**Background**

A consumer brand wants a low, round robot vacuum cleaner for flats with hard floors and short-pile carpet. Its customers have pets, low sofas and little patience for upkeep. The brand sells 100,000 a year and has them made under contract. The maker has a toolroom, plastics and metal shops, electronics and final assembly, and the usual suppliers of castings, pressings, turned parts, rubber, textiles, springs, motors and cells.

**Goals**

- Clean a strip at least 120 mm wide with at least 1,200 Pa of suction, and sweep to within 30 mm of a room's corner.
- Drive at 0.25 m/s or more, and cross door sills of 10 mm.
- Run 1.4 hours a charge at an average of 25 W, and recharge within 8 hours.
- Hold 350 ml of dust, or 0.1 kg. The owner empties it and clears hair without tools.
- Notice stairs and furniture in time, and leave no marks on furniture.

**Constraints**

- Body at most 360 mm across and 90 mm high; at most 2.6 kg.
- The top carries 100 N, from a leaning hand or a pet.
- One run a day for three years, indoors, among dust and hair.
- It runs at a nominal 14.4 V, like the brand's other cordless products.
- It uses the brand's existing dock, which sends out an infrared beam and gives 19 V and 0.6 A. Two sprung contacts, 64 mm apart, press up on the underside about 50 mm behind the robot's front edge.
- It ships as a parcel; knocks of 30 g must not work its moving outside parts.
- Household appliance safety to IEC 60335-1 and 60335-2-2; lithium cells to IEC 62133-2.

## Design

**What the brief comes down to**

Height decides most. Under 90 mm I need ground clearance, wheels that climb a 10 mm sill, a dust room and a filter. The loads are modest: 2.3 kg is 22.6 N, plus 100 N on the top, which may land over one wheel. Three years of daily runs come to 1.4 × 365 × 3 = 1,500 hours.

**Finding the way without a turret**

The wheels are 66 mm in diameter. Over the tyres their housings reach 70 mm, so deck and cover end at 76 mm. A 20 mm laser turret would make that 96 mm. I steer by gyroscope and wheel encoders instead, and accept that the map drifts. A shallow oval takes the buttons, whose tops stand at 80.3 mm.

**Where the dust goes**

A bin lifted out of the top would sit over the roller housing, which ends at 42.5 mm. Even in a body 90 mm high, its floor, lid and cover and a 20 mm filter chamber leave only about 21 mm of height, so 350 ml needs some 150 × 110 mm in the middle, where fan and roller motor belong. A bin that slides out at the rear can use the height from the floor up. Its dust room is about 147 × 79 × 34 mm, or 395 ml.

Air passes the roller, enters the bin through a 76 × 14 mm port with a flap, rises through mesh and a pleated filter, and runs forward to the fan. It leaves through a duct to the right rear wall. Over the roller housing that duct is only 34 × 9 mm, the price of the low body.

The fan is a bought blower. Its 52 mm impeller at 15,000 rpm has a tip speed of 41 m/s, ideally 1.2 × 41² = 2,000 Pa. I expect about 1,500 Pa. It is brushless, because brushes would wear fastest at this speed.

**Wheels that climb and let go**

On carpet I assume a rolling resistance of 0.2, or 4.5 N, and, in reverse, 2.2 N of roller drag. Shared by two wheels of 33 mm radius, that is 0.11 N·m each, against 0.12 rated. On a 10 mm sill the load's lever is 24 mm, so half the weight needs 11.3 × 0.024 = 0.27 N·m, against a peak of 0.5.

The motor runs at 5,100 rpm, which 60:1 turns into 85 rpm, or 0.29 m/s. It is wound for 6,000 rpm at 14.4 V, and the controller holds it back: at 12 V, near the end of a charge, it still gives 0.28 m/s, where a winding for 5,100 rpm would sink to 0.24. The price is 18% more current. Two equal stages would need a last gear of about 93 teeth at module 0.8, 74 mm across and larger than the wheel; split 10:1 and 6:1, they would still need two gears of about 60 mm. Three stages fit.

The closed gear case is also the swing arm, pivoted 62 mm ahead of the axle, so motor and gears move together. It swings 20 degrees and lets the wheel fall 22 mm. The spring pulls 10 N at 39 mm above the pivot: 10 × 39 / 62 = 6.3 N at the wheel. With about 1 N for the arm's own weight, that is below the estimated 8.6 N resting on each wheel, so on a hard floor the arm stays on its upper stop. On carpet the wheel's pull also presses it down, and the arm may leave the stop. A microswitch reports a lifted robot.

The steel axle runs in sintered bushes. The hub is a cup that opens toward the gear case, where hair would wind round the axle; a guard, pressed onto the gear cover, closes its mouth to within 0.8 mm. Battery and main board lie ahead of it, so the robot rests on a front caster. Skids beside the caster lift the nose onto a sill.

**Roller and side brushes**

The roller's axis is 19 mm up and its bristles reach 20.5 mm, so they bend 1.5 mm on a hard floor. An 8,000 rpm motor through 6.7:1 gives 1,200 rpm; 0.045 N·m is 2.2 N at the tips. The roller's height is fixed, which saves a floating head but follows uneven floors less well.

Each side brush has a 70 mm radius and turns at 165 rpm. Its 0.04 N·m gives 0.6 N at the tip. With the robot against both walls, the tips come within 27 mm of the corner.

Brass pinions start every gear train. After them acetal and nylon alternate, so no plastic gear runs on its own kind. A jammed roller loads the first gear's small teeth with 33 N, about 39 MPa, so the controller cuts the motor within 0.2 s.

**Touching furniture and stopping at stairs**

The bumper covers the front half; in reverse the robot retraces ground it has just covered. Two springs hold it out with about 2 N, and two microswitches sense its 4 mm of travel. At full speed the robot carries 0.10 J, while the springs take about 0.01 J. Of its four posts in slots, the front two therefore take a frontal knock, 0.5 mm before the switch levers bottom. A rubber strip guards the front 150 degrees.

Three infrared sensors look down. The front one is 33 mm ahead of the trailing caster's contact, which leaves 0.11 s at full speed; just after reversing, before the caster has swung round, it is only 17 mm, or 0.06 s. The controller therefore keeps to half speed until it has, which leaves 0.11 s. There is none at the rear. Foam spacers block the bumper's end gaps in the parcel.

**Making 100,000 a year**

This volume suits hard moulds. Shells, ducts and wheel housings are ABS, mostly 1.5 to 2.5 mm thick with 0.6 degrees of draft, and up to 3.5 degrees where steel shuts on steel. The bumper needs a large slide that leaves rearward. Roller core and blades have a constant section and are extruded. Gaskets are die-cut foam, axles are turned, and the charging plates are stamped steel with nickel plating.

**Battery, dock and leads**

Four 18650 cells give 14.4 V × 3.5 Ah = 50 Wh, or 2.0 hours at 25 W. Cells of 2.6 Ah would start at 1.5 hours and fall below 1.4 once they had lost 7% of their capacity. With every drive at its rated power the draw is 34 W, and the time falls to 1.5 hours. Charging at 0.55 A takes 6.4 hours plus the final taper; at 16.8 V that is 9.2 W of the dock's 11.4 W.

With all drivers at their limits the robot draws at most 5.6 A, below the 6.3 A fuse and the 6 A main switch. Twenty-one leads plug into the main board, with slack at the arms and the bumper. Dock, motors and switches have plugs that don't fit each other's sockets.

**Assembly and upkeep**

Gearboxes are built first; each wheel's guard goes on after the gear cover's screws, which it hides, and before the wheel. Charging plates, caster and sensors go into the chassis, then the roller, wheel and brush modules, exhaust duct, fan, suction duct and main board. The bin slides in before the upper housing, which eight screws hold from below. Bumper, battery, roller and side brushes follow.

The owner presses one latch to pull the bin, opens its lid and lifts out the filter tray. The roller's frame snaps out by hand. The battery lies behind two screws.

**Check against the brief**

- Body: met, 326.5 mm of the 360 allowed, with the rubber strip, and 80.3 mm high of 90.
- Mass: estimated at 2.3 kg, to be weighed.
- Cleaned width: met, 134 mm of roller for a strip of 120.
- Suction: to be tested.
- Corner: met, 27 mm, within the 30.
- Speed: met, 0.29 m/s where 0.25 is asked, and about 0.28 m/s near the end of a charge, at 12 V.
- Sill: to be tested. Torque suffices and the bumper clears it at 17 mm, but the tyre's lugs must bite, since the edge asks for a grip of about 1. If they slip, they must be deeper or the tyre softer.
- Run time: met with new cells, 2.0 hours at 25 W against 1.4; shorter on carpet and as the cells age. At 70% of their capacity it is 1.4 hours, with nothing to spare. Whether they keep 70% through 1,100 charges must be tested; if not, the robot needs a fresh pack within the three years.
- Recharge: to be tested, about 7.4 hours expected.
- Dust: met, 395 ml for the brief's 350, or about 365 ml with room for the flap to swing; emptied without tools.
- Hair: met at the roller; missed at the side brushes and drive wheels, each of which is held by a screw, and at the caster, whose roller doesn't come out by hand. Side brushes and the caster's roller must pull out of a snap, whose shape and hold have to be worked out: the side brush's square end is only 3.9 mm long, in a boss whose 2.6 mm walls hardly give, and the caster's axle is pressed into its fork. A wheel has only 2 mm of room beside it in its well and can't slide off, hence the guard in its hub; whether that keeps hair off the axle, and whether fingers clear the rest, must be tested.
- 100 N on top: to be tested. One pillar alone would see about 9 MPa where its two halves meet, but the deck between its ribs is the weak place: its sag and stress have to be worked out, and ribs added if they are too high. The robot is not made to be stood on.
- Stairs: to be tested going forward; missed in reverse, with no sensor at the rear. One on each side of the bin must look down, which takes two more leads. Their places, sockets and the leads' ways past the wheels have to be worked out: on the right, the main switch's well and the screw tower behind it leave only 21 mm.
- Furniture: to be tested, also whether the infrared pairs behind the bumper's window notice it in time. Edges below 27 mm or above 37 mm meet bare plastic; if that leaves marks, the bumper needs more rubber there.
- Three years: to be tested. The brushed motors, the first gear and the cells, after 1,100 charges, are the likely limits. Motors that fall short must become brushless, and the gear's small teeth wider.
- Dock: contacts met, 64 mm apart and 53 mm behind the front edge, on plates 20 mm long that take in the dock's 50; homing to be tested.
- Parcel knocks: missed at the wheels. At 30 g an arm's 1 N becomes 30 N, and its spring holds it down with 6.3 N at most, so packing must keep the wheels up on their stops. The other moving parts are to be tested.
- Standards: to be tested.

The model that follows has neither the snaps for side brushes and caster nor the rear sensors, nor the wheels' packing. I would hold its release until they are in and have passed their trials, and until the guards in the wheels' hubs have passed theirs.

design.py (build123d, millimetres) builds the pieces and their assembly, and ends with product, the parts list, where each made piece names the folder of its shop programs. Its other words: bodies: what moves as one, the first standing still; joins: how the copies of a body hold; joints: a tree, each at 0 in the pose drawn; stops: copies that meet at the end of a range; couples: gears, screws, belts and cables; followers: pushed along until they touch; rolls: how it runs on the floor; springs: their two ends; cables: drawn only; order: each copy with the way it comes from, and how far; show: about six seconds of the product at work; along: threaded on before the wire is fixed; limbs: a latch, tab or flap that bends as part of its piece; carries: the load of its use; yearly: how many are made in a year; spec: the ratings, loads, sizes and flows of such a product; drives: what moves each axis; tools: tool points with their payload; tolerances: datums, sizes and fits that matter, by piece. Part 1 of 4:

FILE: design.py
"""Round robot vacuum cleaner. x runs to the right, y forward, z up from the floor under the centre."""

import math
from collections import namedtuple

from build123d import *


# Mouldings
WALL, SKIN, RIB = 2.0, 2.5, 1.4
DRAFT, SHUT_DRAFT = 0.6, 3.5  # on walls, and on the edges of openings, where steel shuts on steel
CORNER_R, THIN_R, ROOT_R = 1, 0.8, 0.5  # inside corners of 2 mm walls and of thinner ones, and the roots of ribs and bosses
GATE_POCKET = 0.6  # room for a gate's vestige
PLAY = 0.3  # between mouldings that move on each other
BIG_PILOT, BIG_CLEAR, BIG_BOSS = 2.3, 3.2, 6.2  # for 2.9 mm thread-forming screws
SMALL_PILOT, SMALL_CLEAR, SMALL_BOSS = 1.75, 2.4, 4.6  # for 2.2 mm thread-forming screws
SIDES = (1, -1)  # right, left

# Body
BODY_R = 162.5
HEIGHT = 76
BOTTOM, FLOOR, SEAM = 10, 12, 22  # underside, top of the chassis floor, joint with the upper housing
SKIRT_Z, STEP_Z, CEILING, DECK = 64, (71.2, 73.1), 72, 74  # the upper housing's front skirt, front step and deck
FLOOR_FRONT_R, FLOOR_REAR_R, LEDGE_R = 138, 150, 156
SILL_RAMP = (134, 13.5)  # all round the front, the floor rises at 30 degrees from this radius to this height
SHOULDER, SHOULDER_ANGLE = (145.5, 0), 25  # where the body steps out behind the bumper's ends
TOWERS = [(s * x, y) for s in SIDES for x, y in ((92, -118), (140, -52), (141, 22), (56, 126))]
TOWER_TOP, TOWER_SOCKET = 58, 2  # each tower's socket takes a boss of the upper housing
TOWER_FIT, TOWER_PLAY = 0.2, 0.8  # a round socket and a slot beside the bin's bay locate it; the others leave room for shrinkage
PILLARS = [(s * 44.5, 34) for s in SIDES]  # carry the middle of the deck
DECK_RIB_Y, DECK_RIB_Z, SIDE_RIB_X = (-46, 56), 68, 82.7  # ribs from pillar to pillar, round the duct, and along each side
CROSS_RIBS = [(-118, 78, 110), (-104, 78, 124), (-52, 78, 153), (22, 39, 93), (53.5, 39, 93), (97, 11, 91), (10, 133, 136), (-8.5, 133, 136), (-27, 133, 136)]  # y, from x, to x
LONG_RIBS = [(48, 22, 53.5), (63, 22, 124), (48, 97, 131), (126, -100, -37), (92, -131, -104), (100, -52, -37), (82, 22, 97)]  # x, from y, to y
REAR_RIBS = [(-118, 107.5), (-88, 133.5), (-52, 151.5)]  # under the deck: y, to x
DUST_WALL_R, DUST_WALL_Z, DUST_WALL_X, DUST_WALL_Y = (142.8, 145.3), (41, 66), 50, (30, 82)  # hangs from the deck behind the bumper, and is shallow over the sensors
GRILLE_AT, GRILLE_SLOT, GRILLE_PITCH, GRILLE_COUNT = (-77.5, 42.5), (25, 3.4), 5.5, 4  # the exhaust's slots in the right rear wall, at (y, z)
ROCKER_AT, ROCKER_WELL, ROCKER_Z = (103, -79), (27, 21), 16  # main switch, in a well of the underside

# Top
COVER_FRONT_R, COVER_REAR_R, COVER_GAP = 145.5, 153, 0.25
OVAL, OVAL_Y, OVAL_EDGE, OVAL_BLENDS = (186, 118), 39, 5, (2, 1.5)
OVAL_TOP = 80
GROOVE_R, GROOVE_PITCH, GROOVE_COUNT, GROOVE = 88, 2.7, 10, (1.3, 0.5)
INSET_R, INSET_INNER, INSET_OUTER, INSET_CORNER = 142.5, (37, -137.5), (43.5, -147), 2.5
BEZEL, BEZEL_Y = (57, 28), 93
BUTTONS, BUTTONS_Y, BUTTON_SPLIT = (36.4, 22.2), 84.5, 0.8
BUTTON_PITCH, BUTTON_TRAVEL = 17, 0.3
SKID_X, SKID_Y, SKID_Z = 20.5, (93.5, 101, 117, 141.3), 3.5  # ramps beside the caster that lift the nose onto a 13 mm sill
LIGHT_D, LIGHT_Y = 5, 111.5
KEYPAD, KEYPAD_Z, KEYPAD_SCREWS = (47, 54), OVAL_TOP - 10.1, [(s * 19.5, BEZEL_Y) for s in SIDES]
HOOKS, HOOK_CATCH = [(143, -30), (112, 84), (105, -102)], 63  # on each side of the cover

# Bumper
BUMPER_INNER_R, BUMPER_TOP, BUMPER_WALL, BUMPER_TRAVEL = 153, 75.5, 2.2, 4
BUMPER_BOTTOM, STRIP_Z = SEAM + PLAY, (17.2, SEAM - WALL - PLAY)
END_GAP = 7.6
SPACER, SPACER_Z = (21, 8, 55), SEAM
WINDOW_X, WINDOW_Z, WINDOW_R = 128, (42, 60), (160.7, 162.2)
BUFFER_Z, BUFFER_THICK, BUFFER_ANGLE = (27, 37), 1.5, 150
STRIP_SCREWS = [(s * 151 * math.cos(math.radians(a)), 151 * math.sin(math.radians(a))) for s in SIDES for a in (33, 66)]
STRIP_SLOTS = [(0.4, 2.4, 5.6), (2, 2, BUMPER_TRAVEL)] * 2  # each post's room outward, inward and to the rear: a side knock swings the bumper about its far post
BUMP_SPRING_X, BUMP_SPRING_Y, BUMP_SPRING_Z, BUMP_SPRING_D = 21.5, (135, 157.5), 29.5, 6
BUMP_SWITCH = (38, 131.5, 24)
EYE_BOARD, EYE_Y, EYE_Z, EYE_SCREW = (84, 24), 147, 45.5, (38, 37)  # infrared board
EYE_PAIRS, EYE_PITCH = (-26, 0, 26), 7
APERTURES = [(-34, 34), (38, 80), (-80, -38), (83, 125), (-125, -83)]  # behind the window, from x to x

# Microswitch with a simulated roller lever: subminiature size, holes 9.5 apart
SWITCH_BODY, SWITCH_HOLES, LEVER_PIVOT, LEVER_LENGTH, LEVER_TIP_R = (19.8, 10.2, 6.4), 9.5, (-7.5, 8.2), 14.5, 1.1
LEVER_FREE, LEVER_SPARE = 21, 2.5  # degrees that the lever opens, and that it can go further than it is pressed
LEVER_REACH = LEVER_PIVOT[1] + LEVER_TIP_R  # from the holes to the pressed tip; the switch trips between 11.5 and 9.9
LEVER_OVER = 0.1  # how much of the spare the bumper takes; its stops catch a knock before the levers bottom

# Gears: module, teeth, profile shift. Teeth and pins run in grease, in closed cases
SHIFT, BACKLASH = 0.3, 0.06
MOTOR_PINION = (0.5, 12, SHIFT)
FIRST_WHEEL, FIRST_PINION = (0.5, 48, -SHIFT), (0.6, 12, SHIFT)
SECOND_WHEEL, SECOND_PINION = (0.6, 48, -SHIFT), (0.8, 12, SHIFT)
AXLE_WHEEL = (0.8, 45, -SHIFT)
BRUSH_WHEEL, BRUSH_PINION = (0.5, 66, -SHIFT), (0.5, 12, SHIFT)
IDLER_WHEEL, ROLLER_WHEEL, ROLLER_TEETH = (0.6, 40, -SHIFT), (0.6, 20, SHIFT), 5  # and their width
IDLER_GATE_R = 6  # on the idler's web, over a ring groove of the cover
PIN_D, PIN_SEAT, PIN_BORE = 2, 1.98, 2.2
LONG_PIN, SHORT_PIN, PIN_FLOOR = 16, 14, 1  # each gear pin lies between two blind holes
PINION_WIDE, PINION_GRIP = 3.8, 0.02
SMALL_BUSH_SEAT, BUSH_SEAT = 7.92, 9.92  # each bush lies between a shoulder and the gear or collar beside it

# Motors: can, shaft, pilot boss and the two tapped holes of the face
Motor = namedtuple("Motor", "d length shaft boss boss_high pitch thread")
WHEEL_MOTOR = Motor(24.4, 30.8, 2, 6.45, 1.7, 17, 3)  # size 370
BRUSH_MOTOR = Motor(32, 19.5, 2, 6.45, 1.6, 17, 2.5)  # size 500
ROLLER_MOTOR = Motor(27.7, 37.8, 2.3, 10, 2.3, 16, 2.5)  # size 385
MOTOR_SHAFT = 6.4


def step(point, distance, angle):
    return point[0] + distance * math.cos(math.radians(angle)), point[1] + distance * math.sin(math.radians(angle))


def centres(a, b):
    return a[0] * (a[1] + b[1]) / 2


def swung(point, pivot, angle):
    return step(pivot, math.dist(point, pivot), angle + math.degrees(math.atan2(point[1] - pivot[1], point[0] - pivot[0])))


# Wheel modules, the right one; points are (y, z)
WHEEL_R, WHEEL_X, RIM_R, LUGS = 33, (114, 130), 28.5, 24
AXLE = (0, WHEEL_R)
ARM_WAYS = (0, -16, 86)  # from gear to gear, starting at the axle
SECOND_AT = step(AXLE, centres(AXLE_WHEEL, SECOND_PINION), ARM_WAYS[0])
FIRST_AT = step(SECOND_AT, centres(SECOND_WHEEL, FIRST_PINION), ARM_WAYS[1])
WHEEL_MOTOR_AT = step(FIRST_AT, centres(FIRST_WHEEL, MOTOR_PINION), ARM_WAYS[2])
ARM_X, ARM_DEPTH, ARM_COVER = 95, 15.8, 2.1
ARM_LOBES = [(*AXLE, 21.5), (*FIRST_AT, 15.2), (*WHEEL_MOTOR_AT, 14)]
ARM_SCREWS = [(-22.5, 33), (14, 14.5), (14, 51.5), (55.5, 38)]
ARM_GEAR_X = [ARM_X + x for x in (2.4, 2.8, 6.4, 10.5)]  # pinion, first, second and axle gear
PIVOT, PIVOT_SEAT, PIVOT_BORE, DROP = (62, 27), 3.96, 4.1, 20
AXLE_X, AXLE_D, JOURNAL_D, AXLE_UNDER, AXLE_FLAT, AXLE_THREAD = ARM_X + 2.5, 6, 4, 0.04, 2.4, 8
AXLE_STEPS = (5.5, 11.9, 21.5, 27.5)  # ends of the journal, gear seat and bush seat, and the whole length
AXLE_COLLAR = (7.5, 1.2)  # between gear and outer bush, where it keeps the axle in
GUARD_D, GUARD_SEAT, GUARD_Z = (17.2, 51.6), 13.92, (2.1, 3.6)  # collar and disc that keep hair out of the wheel's hub; the disc clears the heads of the gear cover's screws
WELL_X, WELL_Y, WELL_STEP, WELL_ROOF = (94, 132), (-36, 67.5), (115.3, 37.5), 58.5
WELL_SCREWS, WELL_PEGS = [(138, -27), (138, 10), (87.5, 63), (100, -42.5)], [(138, -8.5), (80.5, 63)]
EAR_WAYS, EAR, GUSSET_TOP, STOP_RIB_TOP = (0, 0, 180, 270), (9.2, 3), 29.5, 67.3
ARM_SPRING_X, ARM_SPRING_Y, ARM_SPRING_Z, ARM_SPRING_D = 97.5, (-26, 39), 66, 6  # from post to fin; the hooks reach on round the post and through the fin's eye
FIN_X = ARM_X + 3.4  # the fin's outer face
DROP_SWITCH, PEG_R, PEG_END = (120.7, 33.5, WELL_ROOF + 1.8), 1.5, 114.5
PEG_AT = swung((DROP_SWITCH[1] + LEVER_REACH + PEG_R, DROP_SWITCH[2] + SWITCH_BODY[2] / 2), PIVOT, -DROP)  # it presses the switch in the last 2 mm of the wheel's fall
WIRE_FORK = (108, 65.5)

# Side brush drives, the right one
BRUSH_AT, BRUSH_R, BRUSH_POSE, BRUSH_WAYS = (97, 93), 70, 134, (135, 270)
BRUSH_GEAR_AT = step(BRUSH_AT, centres(BRUSH_WHEEL, BRUSH_PINION), BRUSH_WAYS[0])
BRUSH_MOTOR_AT = step(BRUSH_GEAR_AT, centres(BRUSH_WHEEL, MOTOR_PINION), BRUSH_WAYS[1])
BRUSH_LOBES = [(*BRUSH_AT, 19.3), (*BRUSH_GEAR_AT, 19.3), (*BRUSH_MOTOR_AT, 17)]
BRUSH_SCREWS = [step(BRUSH_AT, 22, -40), step(BRUSH_GEAR_AT, 22, 160), step(BRUSH_MOTOR_AT, 20, 195)]
BRUSH_CASE_Z, BRUSH_LID_Z = (23, 24.8), (33.6, 36)
BRUSH_PIN_Z = BRUSH_LID_Z[1] - PIN_FLOOR - LONG_PIN
BRUSH_SHAFT_D, BRUSH_SQUARE, BRUSH_HUB_Z, BRUSH_SEAT_Z = 8, 5.4, (5.5, 12.9), 9
BRUSH_GATE = 1.8  # the shaft's gate lies on the diagonal of its square end, so far out in x and y
CUP_R, CUP_TOP = (7, 15), 14  # the hub is a cone of 45 degrees that rides up an edge; its rim lies in a recess of the chassis
SWEEP_ARMS, SWEEP_ROOT, SWEEP_DROOP, SWEEP_ARM, TUFT = 2, (7.1, 8.6), 10, (28, 5.5, 3.4), (16, 3, 1.4)  # soft arm and tuft: radius, width, thickness

# Side sensor boards, the right one: it stands on the side brush's lid and looks through the bumper's window
SENSOR_R, SENSOR_ARC, SENSOR_Z, SENSOR_EYE_R = (139.5, 154), (38, 71), 45, 147
SENSOR_SCREWS = [step((0, 0), 143, angle) for angle in (40, 56.5)]
SENSOR_PAIRS, SENSOR_RECEIVER, WALL_PAIR = (51, 67), 56, [(106.4, 103.5), (100.9, 109.5)]  # headings of the obstacle pairs and of the dock's receiver; the pair that looks at the wall

# Roller module; points are (y, z)
ROLLER_AT, ROLLER_R, CORE_R, CORE_X, CORE_BORE, ROLLER_SQUARE = (-20, 19), 20.5, 11, (-69, 65), 9, 4.2  # the bristles bend 1.5 on the floor
HOOD_R, HOOD_X, HOOD_FLANGE_Y, CAP, CAP_X, POCKET_X = 21.5, (-74, 74), (-50.6, 12), 15, (68.6, 78.6), 85
HOOD_SCREWS = [(-67, -47.2), (67, -47.2), (-28, 8), (67, 8)]
ROLLER_WAYS = (95, 70, 5)
IDLER_AT = step(ROLLER_AT, centres(ROLLER_WHEEL, IDLER_WHEEL), ROLLER_WAYS[0])
ROLLER_FIRST_AT = step(IDLER_AT, centres(IDLER_WHEEL, FIRST_PINION), ROLLER_WAYS[1])
ROLLER_MOTOR_AT = step(ROLLER_FIRST_AT, centres(FIRST_WHEEL, MOTOR_PINION), ROLLER_WAYS[2])
DRIVE_X, DRIVE_DEPTH, DRIVE_PIN_FLOOR = -76, 11.6, 0.7
DRIVE_LOBES = [(*ROLLER_AT, 9.5), (*ROLLER_MOTOR_AT, 14.5), (*ROLLER_FIRST_AT, 15.2), (*IDLER_AT, 15.3)]
DRIVE_SCREWS, DRIVE_MOUNTS = [(-37, 43), (-7.5, 22.5), (13.5, 58)], [(-29.3, 41.3), (-2.6, 35.8)]
FRAME_X, FRAME_Y, FRAME_SNAPS = (-91, 89), (-50, 10.5), [(s * 54, y, way) for s in SIDES for y, way in ((-46.2, -1), (6.2, 1))]
FRAME_CATCH, FRAME_MOUTH = ROLLER_AT[1] + WALL + 0.1, 38
GRIP_AT, GRIP, GRIP_TOP = (81.9, 16.5), (20, 21), 16.7  # a recess for a finger ahead of each front corner of the frame
INLET_X, INLET_Z = 38, (22, 36)

# Fan and duct
FAN_AT, FAN_R, FAN_Z, FAN_MOUTH = (8, 30), 32, (35, 55), 32
FAN_SCREWS, FAN_SEAT = [(-28, 24), (35, 55)], 46
OUTLET_X, DUCT_Z, DUCT_WALL, PORT_Y = (-22, 38), (57, 58.5, 66), 1.6, -49.1
DUCT_SCREW = (-29, -40)

# Exhaust duct: from the fan over the roller's housing, and between bin and right wheel to the grille
NOZZLE_X, NOZZLE_Y = FAN_AT[0] + 40, (FAN_AT[1] - FAN_R, FAN_AT[1] - 10)
EXHAUST_X, EXHAUST_R, EXHAUST_Z, EXHAUST_WALL = NOZZLE_X + 2.2, 159.2, (30, 53.5, FAN_Z[1]), 1.5
EXHAUST_PLAN = [(40, NOZZLE_Y[0]), (54, NOZZLE_Y[0], 2), (54, -28.5, 10), (88, -62.5, 20), (112, -72, 20), (141, -107), (160, -70), (100, -38.7, 8), (91.3, -38.7, 3.7), (91.3, NOZZLE_Y[1], 25), (40, NOZZLE_Y[1])]
EXHAUST_SCREWS = [(52.6, 24.6), (124, -44.5)]

# Dust bin
BIN_X, BIN_Y, BIN_Z, BIN_DRAFT, BAY_X, BAY_TOP = 77, (-138, -52), (FLOOR + 0.1, 68.5), 1, 76.4, 50
BAY_LEDGE_Y = -126  # rear end of the two ledges that carry it
BIN_OVER = 0.5  # the bin goes so much further in than its latch needs, against its gaskets
BIN_LEDGE, TRAY_Z, FILTER, FILTER_R, FILTER_Y = 48, 50, (110, 50, 10), 1, -100
TRAY_GRIP_AT, TRAY_GRIP, TRAY_GRIP_TOP = (48, -64), (1.9, 15), 67
LID_Z, LID_HINGE, LID_LUG_X, LID_OPEN = (69.5, 71.3), (-49, 65.7), (66, 71, 75.3), 135
LID_TAB_X, LUG_REACH = (50, 62), 2.3  # each hinge tab's inner edge at its root and at its tail; the bin's lugs end so far ahead of the pins
LID_CATCH_X, LID_CATCH_Y, LID_CATCH_Z, LID_CATCH_BEND = (24, 34), -141.2, 52, 5
LID_BARB, LID_LIP, THUMB_NOTCH = 0.8, 3, 20
FLAP_HINGE, FLAP_X, FLAP_OPEN = (-56.7, 41), 41, 90
LATCH_X, LATCH_Y, LATCH_Z, LATCH_TRAVEL, LATCH_SHELF = 12, (-154.5, -137.7), (46, 69.1), 3, 38
LATCH_SPRING_Y, LATCH_SPRING_D, FASCIA_RIB_X = -146.5, 8, (44, 45.7)
BIN_STRIKER = (60, BIN_Y[1] + 1.5)
BIN_SWITCH = (BIN_STRIKER[0] - LEVER_PIVOT[0] - LEVER_LENGTH, BIN_STRIKER[1] + LEVER_REACH, DUCT_Z[1])  # the latched bin holds its lever pressed

# Caster, battery, contacts, sensors and main board
CASTER_Y, CASTER_R, CASTER_WIDE, TRAIL, FORK_R, FORK_Z, STEM_D, SOCKET_Z = 113, 9, 12, 8, 16.5, (20.5, 22.5, 26), 4, (26.1, 41)  # the stem turns in grease
FORK_SKIRT = 16.5
PACK, PACK_Y, PACK_ROOF, PACK_LEAD = (74, 68, 19), 53.5, 34, (18, 80)
DOOR, DOOR_SCREWS = (96, 77), [(s * 43.5, PACK_Y) for s in SIDES]
PLATE, PLATE_AT, PLATE_THICK, PLATE_TAB = (16, 20), (32, 111), 0.4, 5
CLIFFS = [(0, 137.7, 0), (124.5, 56, 270), (-124.5, 56, 270)]  # x, y, heading
CLIFF_WINDOW, CLIFF_EYE, CLIFF_SCREW, CLIFF_Z, CLIFF_BOARD = (14, 7), 3.9, 11.5, SEAM + 1.4, (-16, 15.2, 10)
BOARD_X, BOARD_Y, BOARD_CUT, BOARD_Z, BOARD_THICK = 64, (66, 130), (20, 24), 46, 1.6
BOARD_SCREWS = [(s * x, y) for s in SIDES for x, y in ((33, 79), (48, 106))]

# Sockets: on the main board's rear, side and front edges, and on the small boards
REAR_ROW, SIDE_ROW, FRONT_ROW = BOARD_Y[0] + 4.5, BOARD_X - 4.5, BOARD_Y[1] - 7
SOCKETS = {
    "battery": PACK_LEAD, "main switch": (41.5, REAR_ROW), "roller": (-42, REAR_ROW), "fan": (21.5, REAR_ROW), "bin": (31, REAR_ROW),
    "dock": (-24, FRONT_ROW), "front cliff": (-12.5, FRONT_ROW), "buttons": (1, FRONT_ROW), "infrared": (20, FRONT_ROW),
    **{f"{hand} {use}": (s * x, y) for s, hand in ((1, "right"), (-1, "left")) for use, x, y in
       (("wheel", 55, REAR_ROW), ("drop", SIDE_ROW, 79), ("brush", SIDE_ROW, 88), ("cliff", SIDE_ROW, 99), ("bump", 34, FRONT_ROW), ("sensors", 47.5, 113.5))},
}
ENCODER_SOCKET = (-3, 14.5)  # off the middle, so that the right wheel's plug swings clear of the exhaust's post
CLIFF_SOCKET, EYE_SOCKET, KEYPAD_SOCKET, SENSOR_SOCKET = (-12.5, 0), (0, 8), (0, 102), step((0, 0), SENSOR_EYE_R, 61)

CUT, KEEP, ASIDE = Mode.SUBTRACT, Mode.INTERSECT, Mode.PRIVATE


# ---------------------------------------------------------------- outlines and features

def rect(x0, x1, y0, y1, r=0.0):
    with BuildSketch() as sketch, Locations(((x0 + x1) / 2, (y0 + y1) / 2)):
        RectangleRounded(abs(x1 - x0), abs(y1 - y0), r) if r else Rectangle(abs(x1 - x0), abs(y1 - y0))
    return sketch.sketch


def about(point, size, more=0.0, r=0.0):
    """A rectangle centred on a point, grown by more on each side."""
    x, y = size[0] / 2 + more, size[1] / 2 + more
    return rect(point[0] - x, point[0] + x, point[1] - y, point[1] + y, r)


def discs(points, d):
    with BuildSketch() as sketch, Locations(*[tuple(p[:2]) for p in points]):
        Circle(d / 2)
    return sketch.sketch


def stadium(y, size, more=0.0, x=0.0):
    """An oval that runs fore and aft."""
    with BuildSketch() as sketch, Locations((x, y)):
        SlotOverall(size[0] + 2 * more, size[1] + 2 * more, rotation=90)
    return sketch.sketch


def outline(*corners):
    """A polygon; a corner's third value is its radius."""
    with BuildSketch() as sketch:
        Polygon(*[c[:2] for c in corners], align=None)
        for x, y, r in (c for c in corners if len(c) == 3):
            fillet(sketch.vertices().sort_by_distance((x, y, 0))[0], r)
    return sketch.sketch


def wrap(lobes, more=0.0):
    """The belt line round circles (x, y, r), which are listed anticlockwise."""
    pairs = list(zip(lobes, lobes[1:] + lobes[:1]))
    ways = [math.degrees(math.atan2(b[1] - a[1], b[0] - a[0]) - math.acos((a[2] - b[2]) / math.dist(a[:2], b[:2]))) for a, b in pairs]
    with BuildSketch() as sketch:
        with BuildLine():
            for k, (a, b) in enumerate(pairs):
                CenterArc(a[:2], a[2] + more, ways[k - 1], (ways[k] - ways[k - 1]) % 360)
                Line(step(a, a[2] + more, ways[k]), step(b, b[2] + more, ways[k]))
        make_face()
    return sketch.sketch


def flatted(d, flat):
    """A circle with two flats, across y."""
    with BuildSketch() as sketch:
        Circle(d / 2)
        Rectangle(2 * d, 2 * flat, mode=KEEP)
    return sketch.sketch


def teeth(module, count, shift):
    """Spur teeth of 20 degrees, the first on +x; each flank is an arc through three points of its involute."""
    pressure, pitch = math.radians(20), module * count / 2
    base, tip, root = pitch * math.cos(pressure), pitch + module * (1 + shift), pitch - module * (1.25 - shift)
    involute = lambda angle: math.tan(angle) - angle
    half = (math.pi * module / 2 + 2 * shift * module * math.tan(pressure) - BACKLASH) / (2 * pitch) + involute(pressure)
    low = max(root, base)
    edges = []
    for k in range(count):
        at = lambda r, side, tooth=k: step((0, 0), r, 360 * tooth / count + side * math.degrees(half - involute(math.acos(min(base / r, 1)))))
        for side in SIDES:
            edges.append(Edge.make_three_point_arc(at(low, side), at((low + tip) / 2, side), at(tip, side)))
            if root < low:
                edges.append(Edge.make_line(at(root, side), at(low, side)))
        edges += [Edge.make_line(at(tip, -1), at(tip, 1)), Edge.make_line(at(root, 1), at(root, -1, k + 1))]
    return Face(Wire(edges))


def level(axis, value):
    return {"z": Plane.XY.offset(value), "x": Plane.YZ.offset(value), "y": Plane.XZ.offset(-value)}[axis]


def pad(sketch, start, end, mode=Mode.ADD, axis="z", draft=DRAFT, r=0.0):
    """Extrudes an outline, or a list of them, from start to end along an axis, its walls leaning in toward the end, whose edges are rounded by r.
    The outline is drawn in (x, y) for z, in (y, z) for x, and in (x, z) for y."""
    first, last = level(axis, start), level(axis, end)
    way, solids = last.origin - first.origin, []
    for face in (f for s in (sketch if isinstance(sketch, list) else [sketch]) for f in s.faces()):
        solid = Solid.extrude(first * face, way)
        if draft and way.length > 2.5:
            walls = [f for f in solid.faces() if abs(f.normal_at().dot(first.z_dir)) < 0.5]
            solid = solid.draft(walls, Plane(first.origin, z_dir=way), draft)
        solids.append(solid.fillet(r, solid.edges().group_by(Axis(first.origin, way))[-1]) if r else solid)
    return Compound(solids) if mode == ASIDE else add(solids, mode=mode)


def corners(part, way=1):
    """The edges at which a part's faces meet in a sharp inside corner; with way=-1, in an outside one."""
    sides = {}
    for face in part.faces():
        for edge in face.edges():
            sides.setdefault(edge, []).append((face.normal_at(edge @ 0.5), edge % 0.5))
    return ShapeList(edge for edge, ((normal, along), *others) in sides.items() if others and way * normal.cross(along).dot(others[0][0]) > 0.4)


def at_level(edges, value, axis="z"):
    plane = level(axis, value)
    return edges.filter_by(lambda edge: all(abs((edge @ t - plane.origin).dot(plane.z_dir)) < 0.01 for t in (0, 0.5, 1)))


def bore(sketch, start, end, axis="z"):
    """A pin hole or a small seat, without draft."""
    pad(sketch, start, end, CUT, axis, draft=0)


def seat(at, d, mouth, bottom, axis="z"):
    """A bush's seat: a tapered lead-in, then a land that grips."""
    land = bottom + math.copysign(2.9, mouth - bottom)
    bore(discs([at], d), land, bottom, axis)
    cone = Solid.make_cone(d / 2 + 0.1, d / 2, abs(mouth - land), Plane(level(axis, mouth).from_local_coords(at), z_dir=level(axis, land).origin - level(axis, mouth).origin))
    add(cone, mode=CUT)


def lead_in(points, d, mouth, deep, axis="z"):
    """A chamfer of 45 degrees on the mouths of holes; deep has the sign of the way in."""
    start, way = level(axis, mouth), level(axis, mouth + deep).origin - level(axis, mouth).origin
    add([Solid.make_cone(d / 2 + abs(deep), d / 2, abs(deep), Plane(start.from_local_coords(at), z_dir=way)) for at in points], mode=CUT)


def lathe(*corners, mode=Mode.ADD, at=(0, 0)):
    """Revolves a section (r, z) about an upright axis."""
    solid = Solid.revolve(Plane.XZ * outline(*corners).face(), 360, Axis.Z).rotate(Axis.Z, -90).translate((*at, 0))
    return solid if mode == ASIDE else add(solid, mode=mode)


def behind(more=0.0):
    """All that lies behind the two shoulder lines, moved forward by more."""
    inner, outer = (step(step(SHOULDER, more, 90 - SHOULDER_ANGLE), d, -SHOULDER_ANGLE) for d in (-14, 30))
    return outline((-outer[0], -175), (outer[0], -175), outer, inner, (-inner[0], inner[1]), (-outer[0], outer[1]))


def inset(more=0.0):
    """The glossy field at the rear edge of the top."""
    (x0, y0), (x1, y1) = INSET_INNER, INSET_OUTER
    corners = [(x0 + more - (x1 - x0), 2 * y0 - y1), (x1 + more + 2 * (x1 - x0), y1 + 2 * (y1 - y0))]
    with BuildSketch() as sketch:
        add(outline(*corners[::-1], *[(-x, y) for x, y in corners]))
        Circle(INSET_R - more, mode=CUT)
        fillet(sketch.vertices().sort_by(Axis.Y)[-2:], INSET_CORNER + more)
    return sketch.sketch


def both(*points):
    return [(s * x, y) for s in SIDES for x, y in points]


def beside(point, pitch, angle=0):
    return [step(point, s * pitch / 2, angle) for s in SIDES]


def well(side, more=0.0, front=WELL_Y[1]):
    """The plan of a wheel well."""
    x0, x1, y0, y1, xs, ys = WELL_X[0] - more, WELL_X[1] + more, WELL_Y[0] - more, front + more, WELL_STEP[0] + more, WELL_STEP[1] + more
    corners = [(x0, y0, 1 + more), (x1, y0, 1 + more), (x1, ys, 1 + more), (xs, ys), (xs, y1, 1 + more), (x0, y1, 1 + more)]
    return outline(*[(side * c[0], *c[1:]) for c in corners][::side])


def bin_bay(mode, front=BIN_Y[1] + 0.1):
    """The room that the bin slides through."""
    return pad(rect(-BAY_X, BAY_X, -200, front), FLOOR, HEIGHT, mode, draft=-BIN_DRAFT)


def wheel_wells(mode, front=WELL_Y[1]):
    return pad([well(s, front=front) for s in SIDES], FLOOR, SEAM + 1, mode, draft=-DRAFT)


def middle_room(mode):
    """The room under the deck, between the two shoulders."""
    return pad(discs([(0, 0)], 2 * COVER_FRONT_R - 0.6), CEILING, BOTTOM, mode, draft=-SHUT_DRAFT)


def behind_step(mode):
    """All that lies behind the two ends of the front step."""
    return pad(behind(END_GAP + 0.8), DECK, BOTTOM, mode, draft=SHUT_DRAFT)


def bin_door(mode):
    """The opening in the rear wall."""
    return pad(rect(-BIN_X - 0.7, BIN_X + 0.7, -200, -120), CEILING, BOTTOM, mode, draft=-DRAFT)


def grille(mode):
    """The exhaust's slots, which widen outward."""
    with BuildSketch() as slots, Locations(GRILLE_AT), GridLocations(0, GRILLE_PITCH, 1, GRILLE_COUNT):
        SlotOverall(*GRILLE_SLOT)
    return pad(slots.sketch, 128, BODY_R, mode, "x", -DRAFT)


def handed(part, side):
    return part if side > 0 else mirror(part, Plane.YZ)


REAR_SKIN = [(FLOOR_REAR_R, BOTTOM), (BODY_R, SEAM - 2.5, 3), (BODY_R, SEAM), (BODY_R - 0.55, HEIGHT, 6.5)]


# ---------------------------------------------------------------- shells

def cliff_windows(more, r):
    return [about(c, CLIFF_WINDOW[::-1] if c[2] else CLIFF_WINDOW, more, r) for c in CLIFFS]


def skid(x):
    y0, y1, y2, y3 = SKID_Y
    sole = [(y0, BOTTOM), (y1, SKID_Z, 3), (y2, SKID_Z, 8), (y3 - 6, BOTTOM - 2, 8), (y3, FLOOR + 2)]
    with BuildPart() as ramp:
        pad(outline((y0, FLOOR - 1), *sole, (y3, SEAM - WALL), (y3 - 0.8, SEAM - WALL), (y3 - 3.9, FLOOR + 2.2), (y3 - 9, FLOOR - 1)), x - 2, x + 2, axis="x", draft=0)
        pad(rect(x - 1.1, x + 1.1, y0 - 1, y3 + 1), SEAM - WALL, 0, KEEP)
    return ramp.part


def spring_seat(x, y):
    """A back wall, and two cheeks that open like a funnel."""
    half = [(4.9, -2), (4.9, 2), (5.3, 5), (4.1, 5), (3, 2), (3, 0.15)]
    return outline(*[(x + dx, y + dy) for dx, dy in half], *[(x - dx, y + dy) for dx, dy in half[::-1]])


def bosses(points, d, top):
    """Screw bosses on the chassis floor, each with a rounded root."""
    foot, tip = d / 2 + 2 * ROOT_R, d / 2 - (top - FLOOR) * math.tan(math.radians(DRAFT))
    add([lathe((0, BOTTOM), (foot, BOTTOM), (foot, FLOOR), (d / 2, FLOOR, ROOT_R), (tip, top), (0, top), mode=ASIDE, at=at) for at in points])


def make_chassis():
    roller_y, roller_z = ROLLER_AT
    pack_at, low, out, outer_r = (0, PACK_Y), FLOOR - 1, BOTTOM - 1, CORNER_R + WALL
    cliff_screws, switch_screws = [step(c, CLIFF_SCREW, c[2]) for c in CLIFFS], both(*beside(BUMP_SWITCH, SWITCH_HOLES))
    brush_screws, well_screws, well_pegs, grips = both(*BRUSH_SCREWS), both(*WELL_SCREWS), both(*WELL_PEGS), both(GRIP_AT)
    (ramp_r, ramp_z), sunk = SILL_RAMP, FLOOR - 0.05  # the rim's rounds run out just under the floor
    socket_top, spring_floor = TOWER_TOP + TOWER_SOCKET, BUMP_SPRING_Z - BUMP_SPRING_D / 2 - 0.1
    (round_socket, slot_socket), wide_sockets, socket_d = TOWERS[::4], TOWERS[1:4] + TOWERS[5:], BIG_BOSS + TOWER_FIT
    short_posts, tall_posts = BOARD_SCREWS[::2], BOARD_SCREWS[1::2]
    spring_seats = both((BUMP_SPRING_X, BUMP_SPRING_Y[0]))
    first_y, first_z = swung(FIRST_AT, PIVOT, DROP)
    drop_stop = first_y + math.sqrt(ARM_LOBES[1][2] ** 2 - (first_z - FLOOR) ** 2)
    with BuildSketch() as slot, Locations(slot_socket):
        SlotOverall(BIG_BOSS + TOWER_PLAY, socket_d)
    with BuildPart() as skin:
        lathe((0, BOTTOM), *REAR_SKIN[:3], (0, SEAM))
        pad(behind(), SEAM, BOTTOM, KEEP)
        lathe((0, BOTTOM), (ramp_r, BOTTOM, 4), (FLOOR_FRONT_R + (ramp_z - BOTTOM) / 2, ramp_z, 2), (FLOOR_FRONT_R + 5, SEAM - WALL, CORNER_R), (LEDGE_R, SEAM - WALL), (LEDGE_R, SEAM), (0, SEAM))
        pad(cliff_windows(1.9, 2), SEAM, FLOOR + 2)
        pad(discs([(0, 0)], 2 * BODY_R - 5), SEAM, HEIGHT, draft=0)
    with BuildPart() as rear_room:
        lathe((0, sunk), (FLOOR_REAR_R - 0.7, sunk, 3), (BODY_R - SKIN, SEAM - 1.6, CORNER_R), (BODY_R - SKIN, SEAM + 1), (0, SEAM + 1))
        pad(behind(-WALL), SEAM + 1, BOTTOM, KEEP)
    with BuildPart() as dish:
        pad(discs([(0, 0)], 2 * BODY_R + 10), out, SEAM, draft=0)
        add(rear_room.part, mode=CUT)
        lathe((0, sunk), (ramp_r - 0.6, sunk, 4), (FLOOR_FRONT_R + 0.2, ramp_z + 1.4, CORNER_R), (FLOOR_FRONT_R + 4.3, SEAM + 1), (0, SEAM + 1), mode=CUT)
    with BuildPart() as battery_bay:
        pad(about(pack_at, DOOR, WALL, 5), low, FLOOR + WALL)
        pad(about(pack_at, PACK, 0.5 + WALL, 3), low, PACK_ROOF, r=WALL + ROOT_R)
        fillet(corners(battery_bay.part), CORNER_R)
    with BuildPart() as chassis:
        pad(discs([(0, 0)], 2 * BODY_R + 20), out, FLOOR, draft=0)
        # Screw towers, pillars, and the walls of the bin's bay with their ribs
        pad(discs(TOWERS, 10.8), low, socket_top)
        pad(discs(PILLARS, 9), low, TOWER_TOP)
        pad([rect(x, x - math.copysign(8, x), y - 3, y + 3) for x, y in PILLARS], low, PACK_ROOF)
        pad([rect(s * (BAY_X - 1), s * (BAY_X + 3.1), BIN_Y[0] + 1, BIN_Y[1] - 4) for s in SIDES], low, BAY_TOP)
        pad([rect(s * x0, s * x1, y - RIB / 2, y + RIB / 2) for s in SIDES for y, x0, x1 in CROSS_RIBS], low, SEAM - 0.5)
        pad([rect(s * x - RIB / 2, s * x + RIB / 2, y0, y1) for s in SIDES for x, y0, y1 in LONG_RIBS], low, SEAM - 0.5)
        pad(rect(-BAY_X - 2.9, BAY_X + 2.9, BIN_Y[1] - 5, BIN_Y[1] + WALL), low, roller_z - 2)  # carries the bin's stops
        # Battery bay, caster well, the well of the main switch, and the recesses for fingers and for the side brushes' hubs
        add(battery_bay.part)
        lathe((0, low), (FORK_R + 3.8, low), (FORK_R + 2.3, SOCKET_Z[0] + 3, outer_r), (4.2, SOCKET_Z[0] + 3, CORNER_R), (4, SOCKET_Z[1]), (0, SOCKET_Z[1]), at=(0, CASTER_Y))
        pad(rect(-7.5, 7.5, CASTER_Y + FORK_R + 1, CLIFFS[0][1]), low, SEAM)
        pad(about(ROCKER_AT, ROCKER_WELL, WALL, 4), low, ROCKER_Z + WALL, r=outer_r)
        pad([about(at, GRIP, WALL, 5) for at in grips], low, GRIP_TOP + WALL, r=outer_r)
        for at in both(BRUSH_AT):
            lathe((0, low), (CUP_R[1] + 1.1 + WALL, low), (CUP_R[1] + 1 + WALL, CUP_TOP + 1 + WALL, outer_r), (0, CUP_TOP + 1 + WALL), at=at)
        # Curbs of the wheel wells, collars and posts
        pad([*(well(s, WALL + 0.1) for s in SIDES), *cliff_windows(1.8, 2), discs(both(BRUSH_AT), 16.4), discs(well_pegs + cliff_screws + DOOR_SCREWS, BIG_BOSS)], low, SEAM)
        pad(discs(switch_screws, SMALL_BOSS), low, BUMP_SWITCH[2])
        pad(discs(FAN_SCREWS, BIG_BOSS), PACK_ROOF - 1, FAN_SEAT)
        pad(discs(short_posts, BIG_BOSS), PACK_ROOF - 1, BOARD_Z)
        pad(discs(tall_posts, BIG_BOSS + 1.2), low, BOARD_Z)
        pad(discs(EXHAUST_SCREWS, BIG_BOSS + 1.2), low, EXHAUST_Z[1])
        # Seats of the bumper's springs, each with a ramped rib underneath
        pad([spring_seat(x, y) for x, y in spring_seats], low, BUMP_SPRING_Z + 3.5)
        pad([rect(x - 0.7, x + 0.7, y - 1, y + 4.6) for x, y in spring_seats], low, spring_floor)
        for x, y in spring_seats:
            bore(outline((y + 2, spring_floor), (y + 5, spring_floor - 2), (y + 5, spring_floor)), x - 1, x + 1, "x")
        roots = corners(chassis.part)
        fillet([edge for z in (FLOOR, PACK_ROOF) for edge in at_level(roots, z)], ROOT_R)
        # Bosses that stand close by a wall
        bosses(well_screws, BIG_BOSS, SEAM)
        bosses(brush_screws, BIG_BOSS, BRUSH_CASE_Z[0])
        bosses(HOOD_SCREWS, BIG_BOSS - 0.4, roller_z)
        add(dish.part)
        add(skin.part, mode=KEEP)
        add([skid(s * SKID_X) for s in SIDES])
        # Hollows that open downward
        pad(discs(TOWERS, 7.4), out, TOWER_TOP - WALL, CUT)
        pad(discs(PILLARS, 5.4), out, PACK_ROOF - WALL, CUT)
        pad(discs(PILLARS, 4.8), TOWER_TOP, PACK_ROOF, CUT)
        pad(discs(tall_posts, 4.2), out, BOARD_Z - 11, CUT)
        pad(discs(EXHAUST_SCREWS, 4.2), out, EXHAUST_Z[1] - 11, CUT)
        pad([about(at, GRIP, r=3) for at in grips], BOTTOM, GRIP_TOP, CUT, r=CORNER_R)
        pad(discs(both(BRUSH_AT), 2 * (CUP_R[1] + 1)), BOTTOM, CUP_TOP + 1, CUT, r=CORNER_R)
        pad(about(pack_at, DOOR, 0.2, 3.2) + about((0, PACK_Y - DOOR[1] / 2), (12, 2)), BOTTOM, FLOOR, CUT, r=ROOT_R)  # with a notch for a fingernail, and for the door's gate
        pad(about(pack_at, PACK, 0.5, 1.5), FLOOR, PACK_ROOF - WALL, CUT, r=CORNER_R)
        lathe((0, BOTTOM), (FORK_R + 2, BOTTOM), (FORK_R + 0.6, SOCKET_Z[0] + 1, CORNER_R), (3.5, SOCKET_Z[0] + 1), (3.5, SOCKET_Z[0]), (0, SOCKET_Z[0]), mode=CUT, at=(0, CASTER_Y))
        pad(about(ROCKER_AT, ROCKER_WELL, r=2), BOTTOM, ROCKER_Z, CUT, r=CORNER_R)
        pad([discs(both(BRUSH_AT), 12.4), *cliff_windows(0.1, 1)], SEAM, out, CUT, draft=-DRAFT)
        pad([about(c, (8, 1.2) if c[2] else (1.2, 8)) for c in CLIFFS], SEAM, FLOOR + 2)
        # The wheel wells and the bin's bay have rounded corners where they have a floor
        well_fronts = pad([rect(s * WELL_X[0], s * WELL_STEP[0], drop_stop - 5, WELL_Y[1], 1) for s in SIDES], FLOOR, SEAM + 1, ASIDE, draft=-DRAFT)
        for room, r in ((well_fronts, ROOT_R), (bin_bay(ASIDE), CORNER_R)):
            add([solid.fillet(r, at_level(solid.edges(), FLOOR)) for solid in room.solids()], mode=CUT)
        wheel_wells(CUT, drop_stop)
        bin_bay(CUT, BAY_LEDGE_Y)
        pad([rect(x - WALL / 2, x + WALL / 2, BIN_Y[1] + BIN_OVER - 0.9, y) for x, y in both(BIN_STRIKER)], FLOOR, roller_z - 2, draft=BIN_DRAFT)  # the bin's stops
        # Openings in the floor: wheels (the front edge is the arm's lower stop), roller, bin, tabs
        with BuildSketch(mode=ASIDE) as openings:
            add([well(s, front=drop_stop) for s in SIDES])
            add(rect(DRIVE_JOINT_X - 3.2, HOOD_X[0], roller_y - 12, roller_y + 14, 1))
            add(rect(HOOD_X[0] - 1, HOOD_X[1], roller_y - HOOD_R, roller_y + HOOD_R))
            add(rect(0, POCKET_X, roller_y - CAP / 2 - 0.2, roller_y + CAP / 2 + 0.2))
            add([rect(x - 5.4, x + 5.4, y - 2.6 * way, y + 0.9 * way) for x, y, way in FRAME_SNAPS])
            half = [(BAY_X, -170), (BAY_X, BAY_LEDGE_Y), (BAY_X - 8, BAY_LEDGE_Y), (BAY_X - 8, -60, 4)]
            add(outline(*half, *[(-c[0], *c[1:]) for c in half[::-1]]))
            add([about((x, y + s * (PLATE[1] - PLATE_THICK) / 2), (PLATE_TAB + 0.4, 1.1)) for x, y in both(PLATE_AT) for s in SIDES])
        bore(openings.sketch, out, FLOOR)
        bore(about(ROCKER_AT, (19.2, 13)), ROCKER_Z, ROCKER_Z + WALL)  # fits a KCD1 rocker switch
        bore(rect(-29, 29, PACK_LEAD[1] - 16.5, PACK_LEAD[1] + 6.5, 3), PACK_ROOF - WALL, PACK_ROOF)  # room for the battery's lead, and for two fingers at its plug
        # Slots that guide the bumper and stop it both ways
        for (x, y), (outward, inward, back) in zip(STRIP_SCREWS, STRIP_SLOTS):
            bore(rect(x + math.copysign(2.3 + outward, x), x - math.copysign(2.3 + inward, x), y - 2.35 - back, y + 2.35, 2.3), SEAM - WALL, SEAM)
        # Screw holes; those over the bevel end higher
        pilots = [(p, BIG_PILOT) for p in well_screws + cliff_screws + brush_screws + HOOD_SCREWS] + [(p, SMALL_PILOT) for p in switch_screws] + [(p, BIG_CLEAR - 0.1) for p in well_pegs]
        depth = lambda p: max(low, low + 0.7 * (math.hypot(*p) + 1.5 - ramp_r)) if p[1] > 0 else low
        add([pad(discs([p], d + 0.1), BUMP_SWITCH[2], depth(p), ASIDE) for p, d in pilots], mode=CUT)
        bore(discs(TOWERS, BIG_CLEAR + TOWER_PLAY - TOWER_FIT), TOWER_TOP - WALL, TOWER_TOP)
        bore([discs([round_socket], socket_d), slot.sketch, discs(wide_sockets, BIG_BOSS + TOWER_PLAY)], TOWER_TOP, socket_top)
        lead_in(TOWERS, socket_d, socket_top, -0.8)
        pad(discs(EXHAUST_SCREWS, BIG_PILOT + 0.1), EXHAUST_Z[1], EXHAUST_Z[1] - 12, CUT)
        pad(discs(DOOR_SCREWS, BIG_PILOT + 0.1), BOTTOM, SEAM - 1.2, CUT)
        pad(discs(FAN_SCREWS + BOARD_SCREWS, BIG_PILOT + 0.1), BOARD_Z, PACK_ROOF - 0.4, CUT)
        bore(discs([(0, CASTER_Y)], STEM_D + 0.2), SOCKET_Z[0], SOCKET_Z[1])
        lead_in([(0, CASTER_Y)], STEM_D + 0.2, SOCKET_Z[0], 0.3)
    return chassis.part

def make_upper_housing():
    rim_r, dust_wall = COVER_REAR_R + COVER_GAP, discs([(0, 0)], 2 * DUST_WALL_R[1]) - discs([(0, 0)], 2 * DUST_WALL_R[0])
    with BuildPart() as rear:
        lathe((0, SEAM), *REAR_SKIN[2:], (rim_r, HEIGHT), (rim_r, DECK, COVER_GAP), (0, DECK))
        pad(behind(), SEAM, HEIGHT, KEEP)
    with BuildPart() as rear_room:
        lathe((0, SEAM), (BODY_R - SKIN, SEAM), (BODY_R - SKIN - 0.55, DECK, 3.2), (rim_r + WALL, DECK, 0.9), (rim_r + WALL, CEILING), (0, CEILING))
        pad(behind(-WALL), SEAM, HEIGHT, KEEP)
        fillet(corners(rear_room.part, -1).filter_by(lambda edge: (edge @ 0.5).Z > SEAM + 1 and abs((edge @ 0.5).X) > BAY_X), THIN_R)
    with BuildPart() as housing:
        # The front step, over which the bumper's rim slides
        lathe((COVER_FRONT_R - 1, STEP_Z[0]), (152.2, STEP_Z[0], CORNER_R), (153.3, 69.4, 2), (153.5, SKIRT_Z), (155.3, SKIRT_Z), (155.1, 70), (153.4, STEP_Z[1]), (COVER_FRONT_R - 1, STEP_Z[1]))
        behind_step(CUT)
        pad(discs([(0, 0)], 2 * COVER_FRONT_R), CEILING, DECK)
        add(rear.part)
        add(rear_room.part, mode=CUT)
        middle_room(CUT)
        pad(discs(TOWERS + PILLARS, BIG_BOSS + 0.2), CEILING, TOWER_TOP)
        pad(rect(-SIDE_RIB_X, SIDE_RIB_X, DECK_RIB_Y[1] - RIB / 2, DECK_RIB_Y[1] + RIB / 2), CEILING, DECK_RIB_Z)
        for s, (pillar_x, pillar_y) in zip(SIDES, PILLARS):
            # Ribs that carry the deck on the pillar, on the wall of the bin's bay and on the wheel's housing
            pad([rect(pillar_x - RIB / 2, pillar_x + RIB / 2, *DECK_RIB_Y), rect(pillar_x, s * SIDE_RIB_X, pillar_y - RIB / 2, pillar_y + RIB / 2)], CEILING, DECK_RIB_Z)
            pad(rect(s * (BIN_X + 0.8), s * (BIN_X + 2.5), BIN_Y[0] + 12, BIN_Y[1] - 6), CEILING, BAY_TOP + 0.2)
            pad(about((s * (ARM_X + 12), AXLE[0]), (RIB, 16)), CEILING, STOP_RIB_TOP + 0.2)
            pad(rect(s * SIDE_RIB_X - RIB / 2, s * SIDE_RIB_X + RIB / 2, -126, 118), CEILING, CEILING - 2.4)
            for front, z in zip((DUST_WALL_Y[1], BODY_R), DUST_WALL_Z):
                pad(dust_wall & rect(s * DUST_WALL_X, s * BODY_R, DUST_WALL_Y[0], front), CEILING, z)
            add([pad(rect(s * SIDE_RIB_X, s * x, y - RIB / 2, y + RIB / 2), DECK, SKIRT_Z, ASIDE) & rear.part for y, x in REAR_RIBS])
        roots = corners(housing.part).filter_by(lambda edge: all(edge.distance_to((*at, CEILING)) > 2 * WALL for at in both(SHOULDER)))
        fillet(at_level(roots, CEILING) + at_level(roots, STEP_Z[0]).sort_by(SortBy.LENGTH)[-2:], ROOT_R)
        # The rear inset, hollow underneath: its rear wall is the catch of the bin's latch
        pad(inset() & discs([(0, 0)], 2 * rim_r + 1), DECK, HEIGHT)
        fillet(at_level(corners(housing.part), DECK).filter_by_position(Axis.Y, -BODY_R, INSET_INNER[1] + 5), COVER_GAP)
        pad(inset(-WALL) & discs([(0, 0)], 2 * rim_r), CEILING, DECK, CUT, r=ROOT_R)
        bin_door(CUT)
        grille(CUT)
        for s in SIDES:
            pad(rect(s * 2.9, s * 4.1, -BODY_R + 2.6, -rim_r - 1), DECK + 0.2, CEILING)  # the latch's tooth slides on it, across the hollow under the rim
            pad(rect(s * 50, s * 51.2, BIN_Y[0], BIN_Y[1]), CEILING, LID_Z[1] + 0.2)  # runners over the bin
            for x, y in HOOKS:
                pad(rect(s * (x + 0.2), s * (x + 1.8), y - 4.3, y + 4.3), CEILING, HOOK_CATCH + 0.05)
                bore(rect(s * (x - 2.7), s * (x + 0.2), y - 4.3, y + 4.3), CEILING - 1, DECK)
        pad(discs(TOWERS + PILLARS, BIG_PILOT + 0.1), TOWER_TOP, CEILING, CUT)
        bore(about((0, BEZEL_Y), KEYPAD, 4, 3), CEILING, DECK)
        pad(discs([(0, 0)], 4.5), DECK, HEIGHT)  # the sprue's stub, under the oval
    return housing.part


def make_top_cover():
    wide, deep = GROOVE
    with BuildPart() as grooves:
        for k in range(GROOVE_COUNT):
            r = GROOVE_R + k * GROOVE_PITCH
            lathe((r - wide / 2, HEIGHT), (r - wide / 4, HEIGHT - deep), (r + wide / 4, HEIGHT - deep), (r + wide / 2, HEIGHT))
        bore(stadium(OVAL_Y, OVAL, 0.9), DECK, OVAL_TOP)
    with BuildPart() as cover:
        pad(discs([(0, 0)], 2 * COVER_REAR_R) & behind(-0.55), DECK, HEIGHT)
        pad(discs([(0, 0)], 2 * COVER_FRONT_R), DECK, HEIGHT)
        bore(inset(COVER_GAP), DECK, HEIGHT)
        pad(stadium(OVAL_Y, OVAL), HEIGHT, OVAL_TOP, draft=math.degrees(math.atan(OVAL_EDGE / (OVAL_TOP - HEIGHT))))
        fillet(cover.edges().group_by(Axis.Z)[-1], OVAL_BLENDS[0])
        fillet(cover.faces().filter_by(Plane.XY).sort_by(Axis.Z)[1].inner_wires()[0].edges(), OVAL_BLENDS[1])
        add(grooves.part, mode=CUT)
        pad(stadium(OVAL_Y, OVAL, -1.2), DECK, OVAL_TOP - WALL, CUT, draft=52, r=WALL)
        for y in (-25, 15, 50):
            pad(rect(-42, 42, y - 0.6, y + 0.6), OVAL_TOP - WALL, DECK + 0.05)  # ribs that bear on the deck
        bore(stadium(BEZEL_Y, BEZEL, 0.15), DECK, OVAL_TOP)
        pad(discs(KEYPAD_SCREWS, SMALL_BOSS - 0.2), OVAL_TOP - WALL, KEYPAD_Z + BOARD_THICK)
        bore(discs(KEYPAD_SCREWS, SMALL_PILOT), KEYPAD_Z, OVAL_TOP - WALL + 0.4)
        for s in SIDES:
            for x, y in HOOKS:
                pad(rect(s * (x - 1.4), s * x, y - 4, y + 4), DECK, HOOK_CATCH - 2.5)
                pad(outline((s * (x - 0.5), HOOK_CATCH), (s * (x + 0.8), HOOK_CATCH), (s * (x + 0.8), HOOK_CATCH - 0.4), (s * (x - 0.5), HOOK_CATCH - 2.1)), y - 3.5, y + 3.5, axis="y", draft=0)
    return cover.part


BEZEL_BOTTOM, KEY_TOP = OVAL_TOP - WALL - 1.4, OVAL_TOP + 0.2
COLLAR_Z = (BEZEL_BOTTOM - 1.4, BEZEL_BOTTOM - PLAY)  # of the buttons and the light guide


def make_bezel():
    with BuildPart() as bezel:
        pad(stadium(BEZEL_Y, BEZEL, 2.4), BEZEL_BOTTOM, OVAL_TOP - WALL)
        pad(stadium(BEZEL_Y, BEZEL), OVAL_TOP - WALL, KEY_TOP)
        chamfer(bezel.edges().group_by(Axis.Z)[-1], 0.25)
        pad(discs(both((14.6, 80), (14.6, 106)), 2.6), BEZEL_BOTTOM, KEYPAD_Z + BOARD_THICK)  # legs that stand on the board
        pad(stadium(BUTTONS_Y, BUTTONS, 0.2), KEY_TOP, BEZEL_BOTTOM, CUT, draft=-DRAFT)
        pad(discs([(0, LIGHT_Y)], LIGHT_D + 0.2), KEY_TOP, BEZEL_BOTTOM, CUT, draft=-DRAFT)
    return bezel.part


def make_button():
    """The front button, about the middle of the pair; the rear one is the same, turned round."""
    half = lambda more: stadium(0, BUTTONS, more) & rect(-20, 20, BUTTON_SPLIT / 2 - min(more, 0), 30)
    stem = [(0, BUTTON_PITCH / 2)]
    with BuildPart() as button:
        pad(half(1.1), *COLLAR_Z)
        pad(half(0), COLLAR_Z[1], KEY_TOP + 0.1)
        fillet(button.edges().group_by(Axis.Z)[-1], 0.4)
        pad(half(-1.3), COLLAR_Z[0], KEY_TOP - 1.4, CUT)
        pad(discs(stem, 5.6), KEY_TOP - 1.4, KEYPAD_Z + BOARD_THICK + 3.9 + BUTTON_TRAVEL)
        fillet(corners(button.part).filter_by_position(Axis.Z, COLLAR_Z[1] + 0.1, KEY_TOP), THIN_R)
        bore(discs(stem, 3.44), KEYPAD_Z, KEYPAD_Z + BOARD_THICK + 7)  # fits the plunger of a 6 x 6 x 7 tact switch
    return button.part


def make_light_guide():
    """A clear cap that stands on the board over the indicator; its collar lies under the bezel."""
    r, foot = LIGHT_D / 2, KEYPAD_Z + BOARD_THICK
    with BuildPart() as guide:
        lathe((0, KEY_TOP), (r, KEY_TOP, 0.3), (r + 0.05, COLLAR_Z[1]), (r + 0.9, COLLAR_Z[1]), (r + 0.9, COLLAR_Z[0]), (r + 0.1, COLLAR_Z[0]), (r + 0.05, foot),
              (1.5, foot), (1.4, KEY_TOP - 1.4), (0, KEY_TOP - 1.4))
    return guide.part


def bumper_r(z):
    return BODY_R - 0.45 * (z - BUMPER_BOTTOM) / (BUMPER_TOP - BUMPER_BOTTOM)


def lever_tip(angle):
    return step(LEVER_PIVOT, LEVER_LENGTH, angle)


BUMP_LEVER = math.degrees(math.asin((BUMPER_TRAVEL - LEVER_OVER) / LEVER_LENGTH))


def window_rebate(mode):
    return pad(rect(-WINDOW_X - 0.4, WINDOW_X + 0.4, WINDOW_Z[0] - 1, WINDOW_Z[1] + 1), 190, 90, mode, "y")


def strip_cores(mode):
    """The holes of the strip's screws, and the hollows in the webs that lead from them to the wall."""
    hollows = [rect(x - 1.3, x + 1.3, y + 2.4, math.sqrt((BODY_R - 2.6) ** 2 - (abs(x) + 1.3) ** 2)) for x, y in STRIP_SCREWS]
    return [pad(discs(STRIP_SCREWS, SMALL_PILOT), BUMPER_BOTTOM, BUMPER_BOTTOM + 10, mode, draft=0), pad(hollows, BUMPER_BOTTOM, BUMPER_BOTTOM + 7.4, mode)]


def make_bumper():
    top_r, band_r = bumper_r(BUMPER_TOP), WINDOW_R[0] - 1.4
    striker_x, striker_y = BUMP_SWITCH[0] + lever_tip(BUMP_LEVER)[0], BUMP_SWITCH[1] + lever_tip(BUMP_LEVER)[1] + LEVER_TIP_R
    with BuildPart() as inside:
        for x, y in STRIP_SCREWS:
            pad(rect(x - 2.5, x + 2.5, SEAM - 1, BUMPER_BOTTOM + 9.3), y + 25, y - 2.4, axis="y")
        for s in SIDES:
            x = s * BUMP_SPRING_X
            pad(discs([(x, BUMP_SPRING_Z)], 7), 161, BUMP_SPRING_Y[1], axis="y")
            pad(discs([(x, BUMP_SPRING_Z)], BUMP_SPRING_D - 0.82), BUMP_SPRING_Y[1], BUMP_SPRING_Y[1] - 1.5, axis="y")  # grips the spring's end coil
            pad(discs([(x, BUMP_SPRING_Z)], BUMP_SPRING_D - 0.82), BUMP_SPRING_Y[1] - 1.5, BUMP_SPRING_Y[1] - 10, axis="y", draft=6)
            pad(about((s * striker_x, BUMP_SWITCH[2] + 3.2), (6, 2.6)), 158, striker_y, axis="y")
        pad(discs(both(EYE_SCREW), SMALL_BOSS), 159, EYE_Y, axis="y")
        pad([rect(x - RIB / 2, x + RIB / 2, WINDOW_Z[0] + 1, WINDOW_Z[1] - 1) for x in EYE_PAIRS], BODY_R, EYE_Y + 1.5, axis="y")
        pad(discs([(0, 0)], 2 * BODY_R - 2), BUMPER_BOTTOM, HEIGHT, KEEP, draft=0)
    with BuildPart() as rebate:
        window_rebate(Mode.ADD)
        bore(discs([(0, 0)], 2 * WINDOW_R[0]), SEAM, HEIGHT)
    with BuildPart() as bumper:
        lathe((BODY_R, BUMPER_BOTTOM), (top_r, BUMPER_TOP, 6), (BUMPER_INNER_R + 0.4, BUMPER_TOP), (BUMPER_INNER_R, BUMPER_TOP - 0.4), (BUMPER_INNER_R, BUMPER_TOP - WALL + 0.1),
              (top_r - BUMPER_WALL, BUMPER_TOP - WALL - 0.1, 3.6), (bumper_r(63) - BUMPER_WALL, WINDOW_Z[1] + 3), (band_r, WINDOW_Z[1] + 1), (band_r, WINDOW_Z[0] - 1),
              (bumper_r(39) - BUMPER_WALL, WINDOW_Z[0] - 3), (BODY_R - BUMPER_WALL, BUMPER_BOTTOM))
        pad(behind(END_GAP - 0.55), SEAM, HEIGHT, CUT, draft=0)
        for x0, x1 in APERTURES:
            pad(rect(x0, x1, WINDOW_Z[0] + 2.2, WINDOW_Z[1] - 2.2), 170, 90, CUT, "y")
        add(inside.part)
        add(rebate.part, mode=CUT)
        strip_cores(CUT)
        bore(discs(both(EYE_SCREW), SMALL_PILOT), EYE_Y, EYE_Y + 6.5, "y")
    return bumper.part


def make_bumper_strip():
    z0, z1 = STRIP_Z
    with BuildPart() as strip:
        lathe((147.4, z0), (BODY_R - 2.5, z0, 1.5), (BODY_R, z1), (BODY_R, BUMPER_BOTTOM), (BODY_R - 1.9, BUMPER_BOTTOM), (BODY_R - 2.1, z1), (147.4, z1))
        pad(behind(END_GAP - 0.55), BOTTOM, HEIGHT, CUT, draft=0)
        pad(discs(STRIP_SCREWS, 4.6), z1, BUMPER_BOTTOM, draft=0)
        bore(discs(STRIP_SCREWS, SMALL_CLEAR), z0, BUMPER_BOTTOM)
    return strip.part
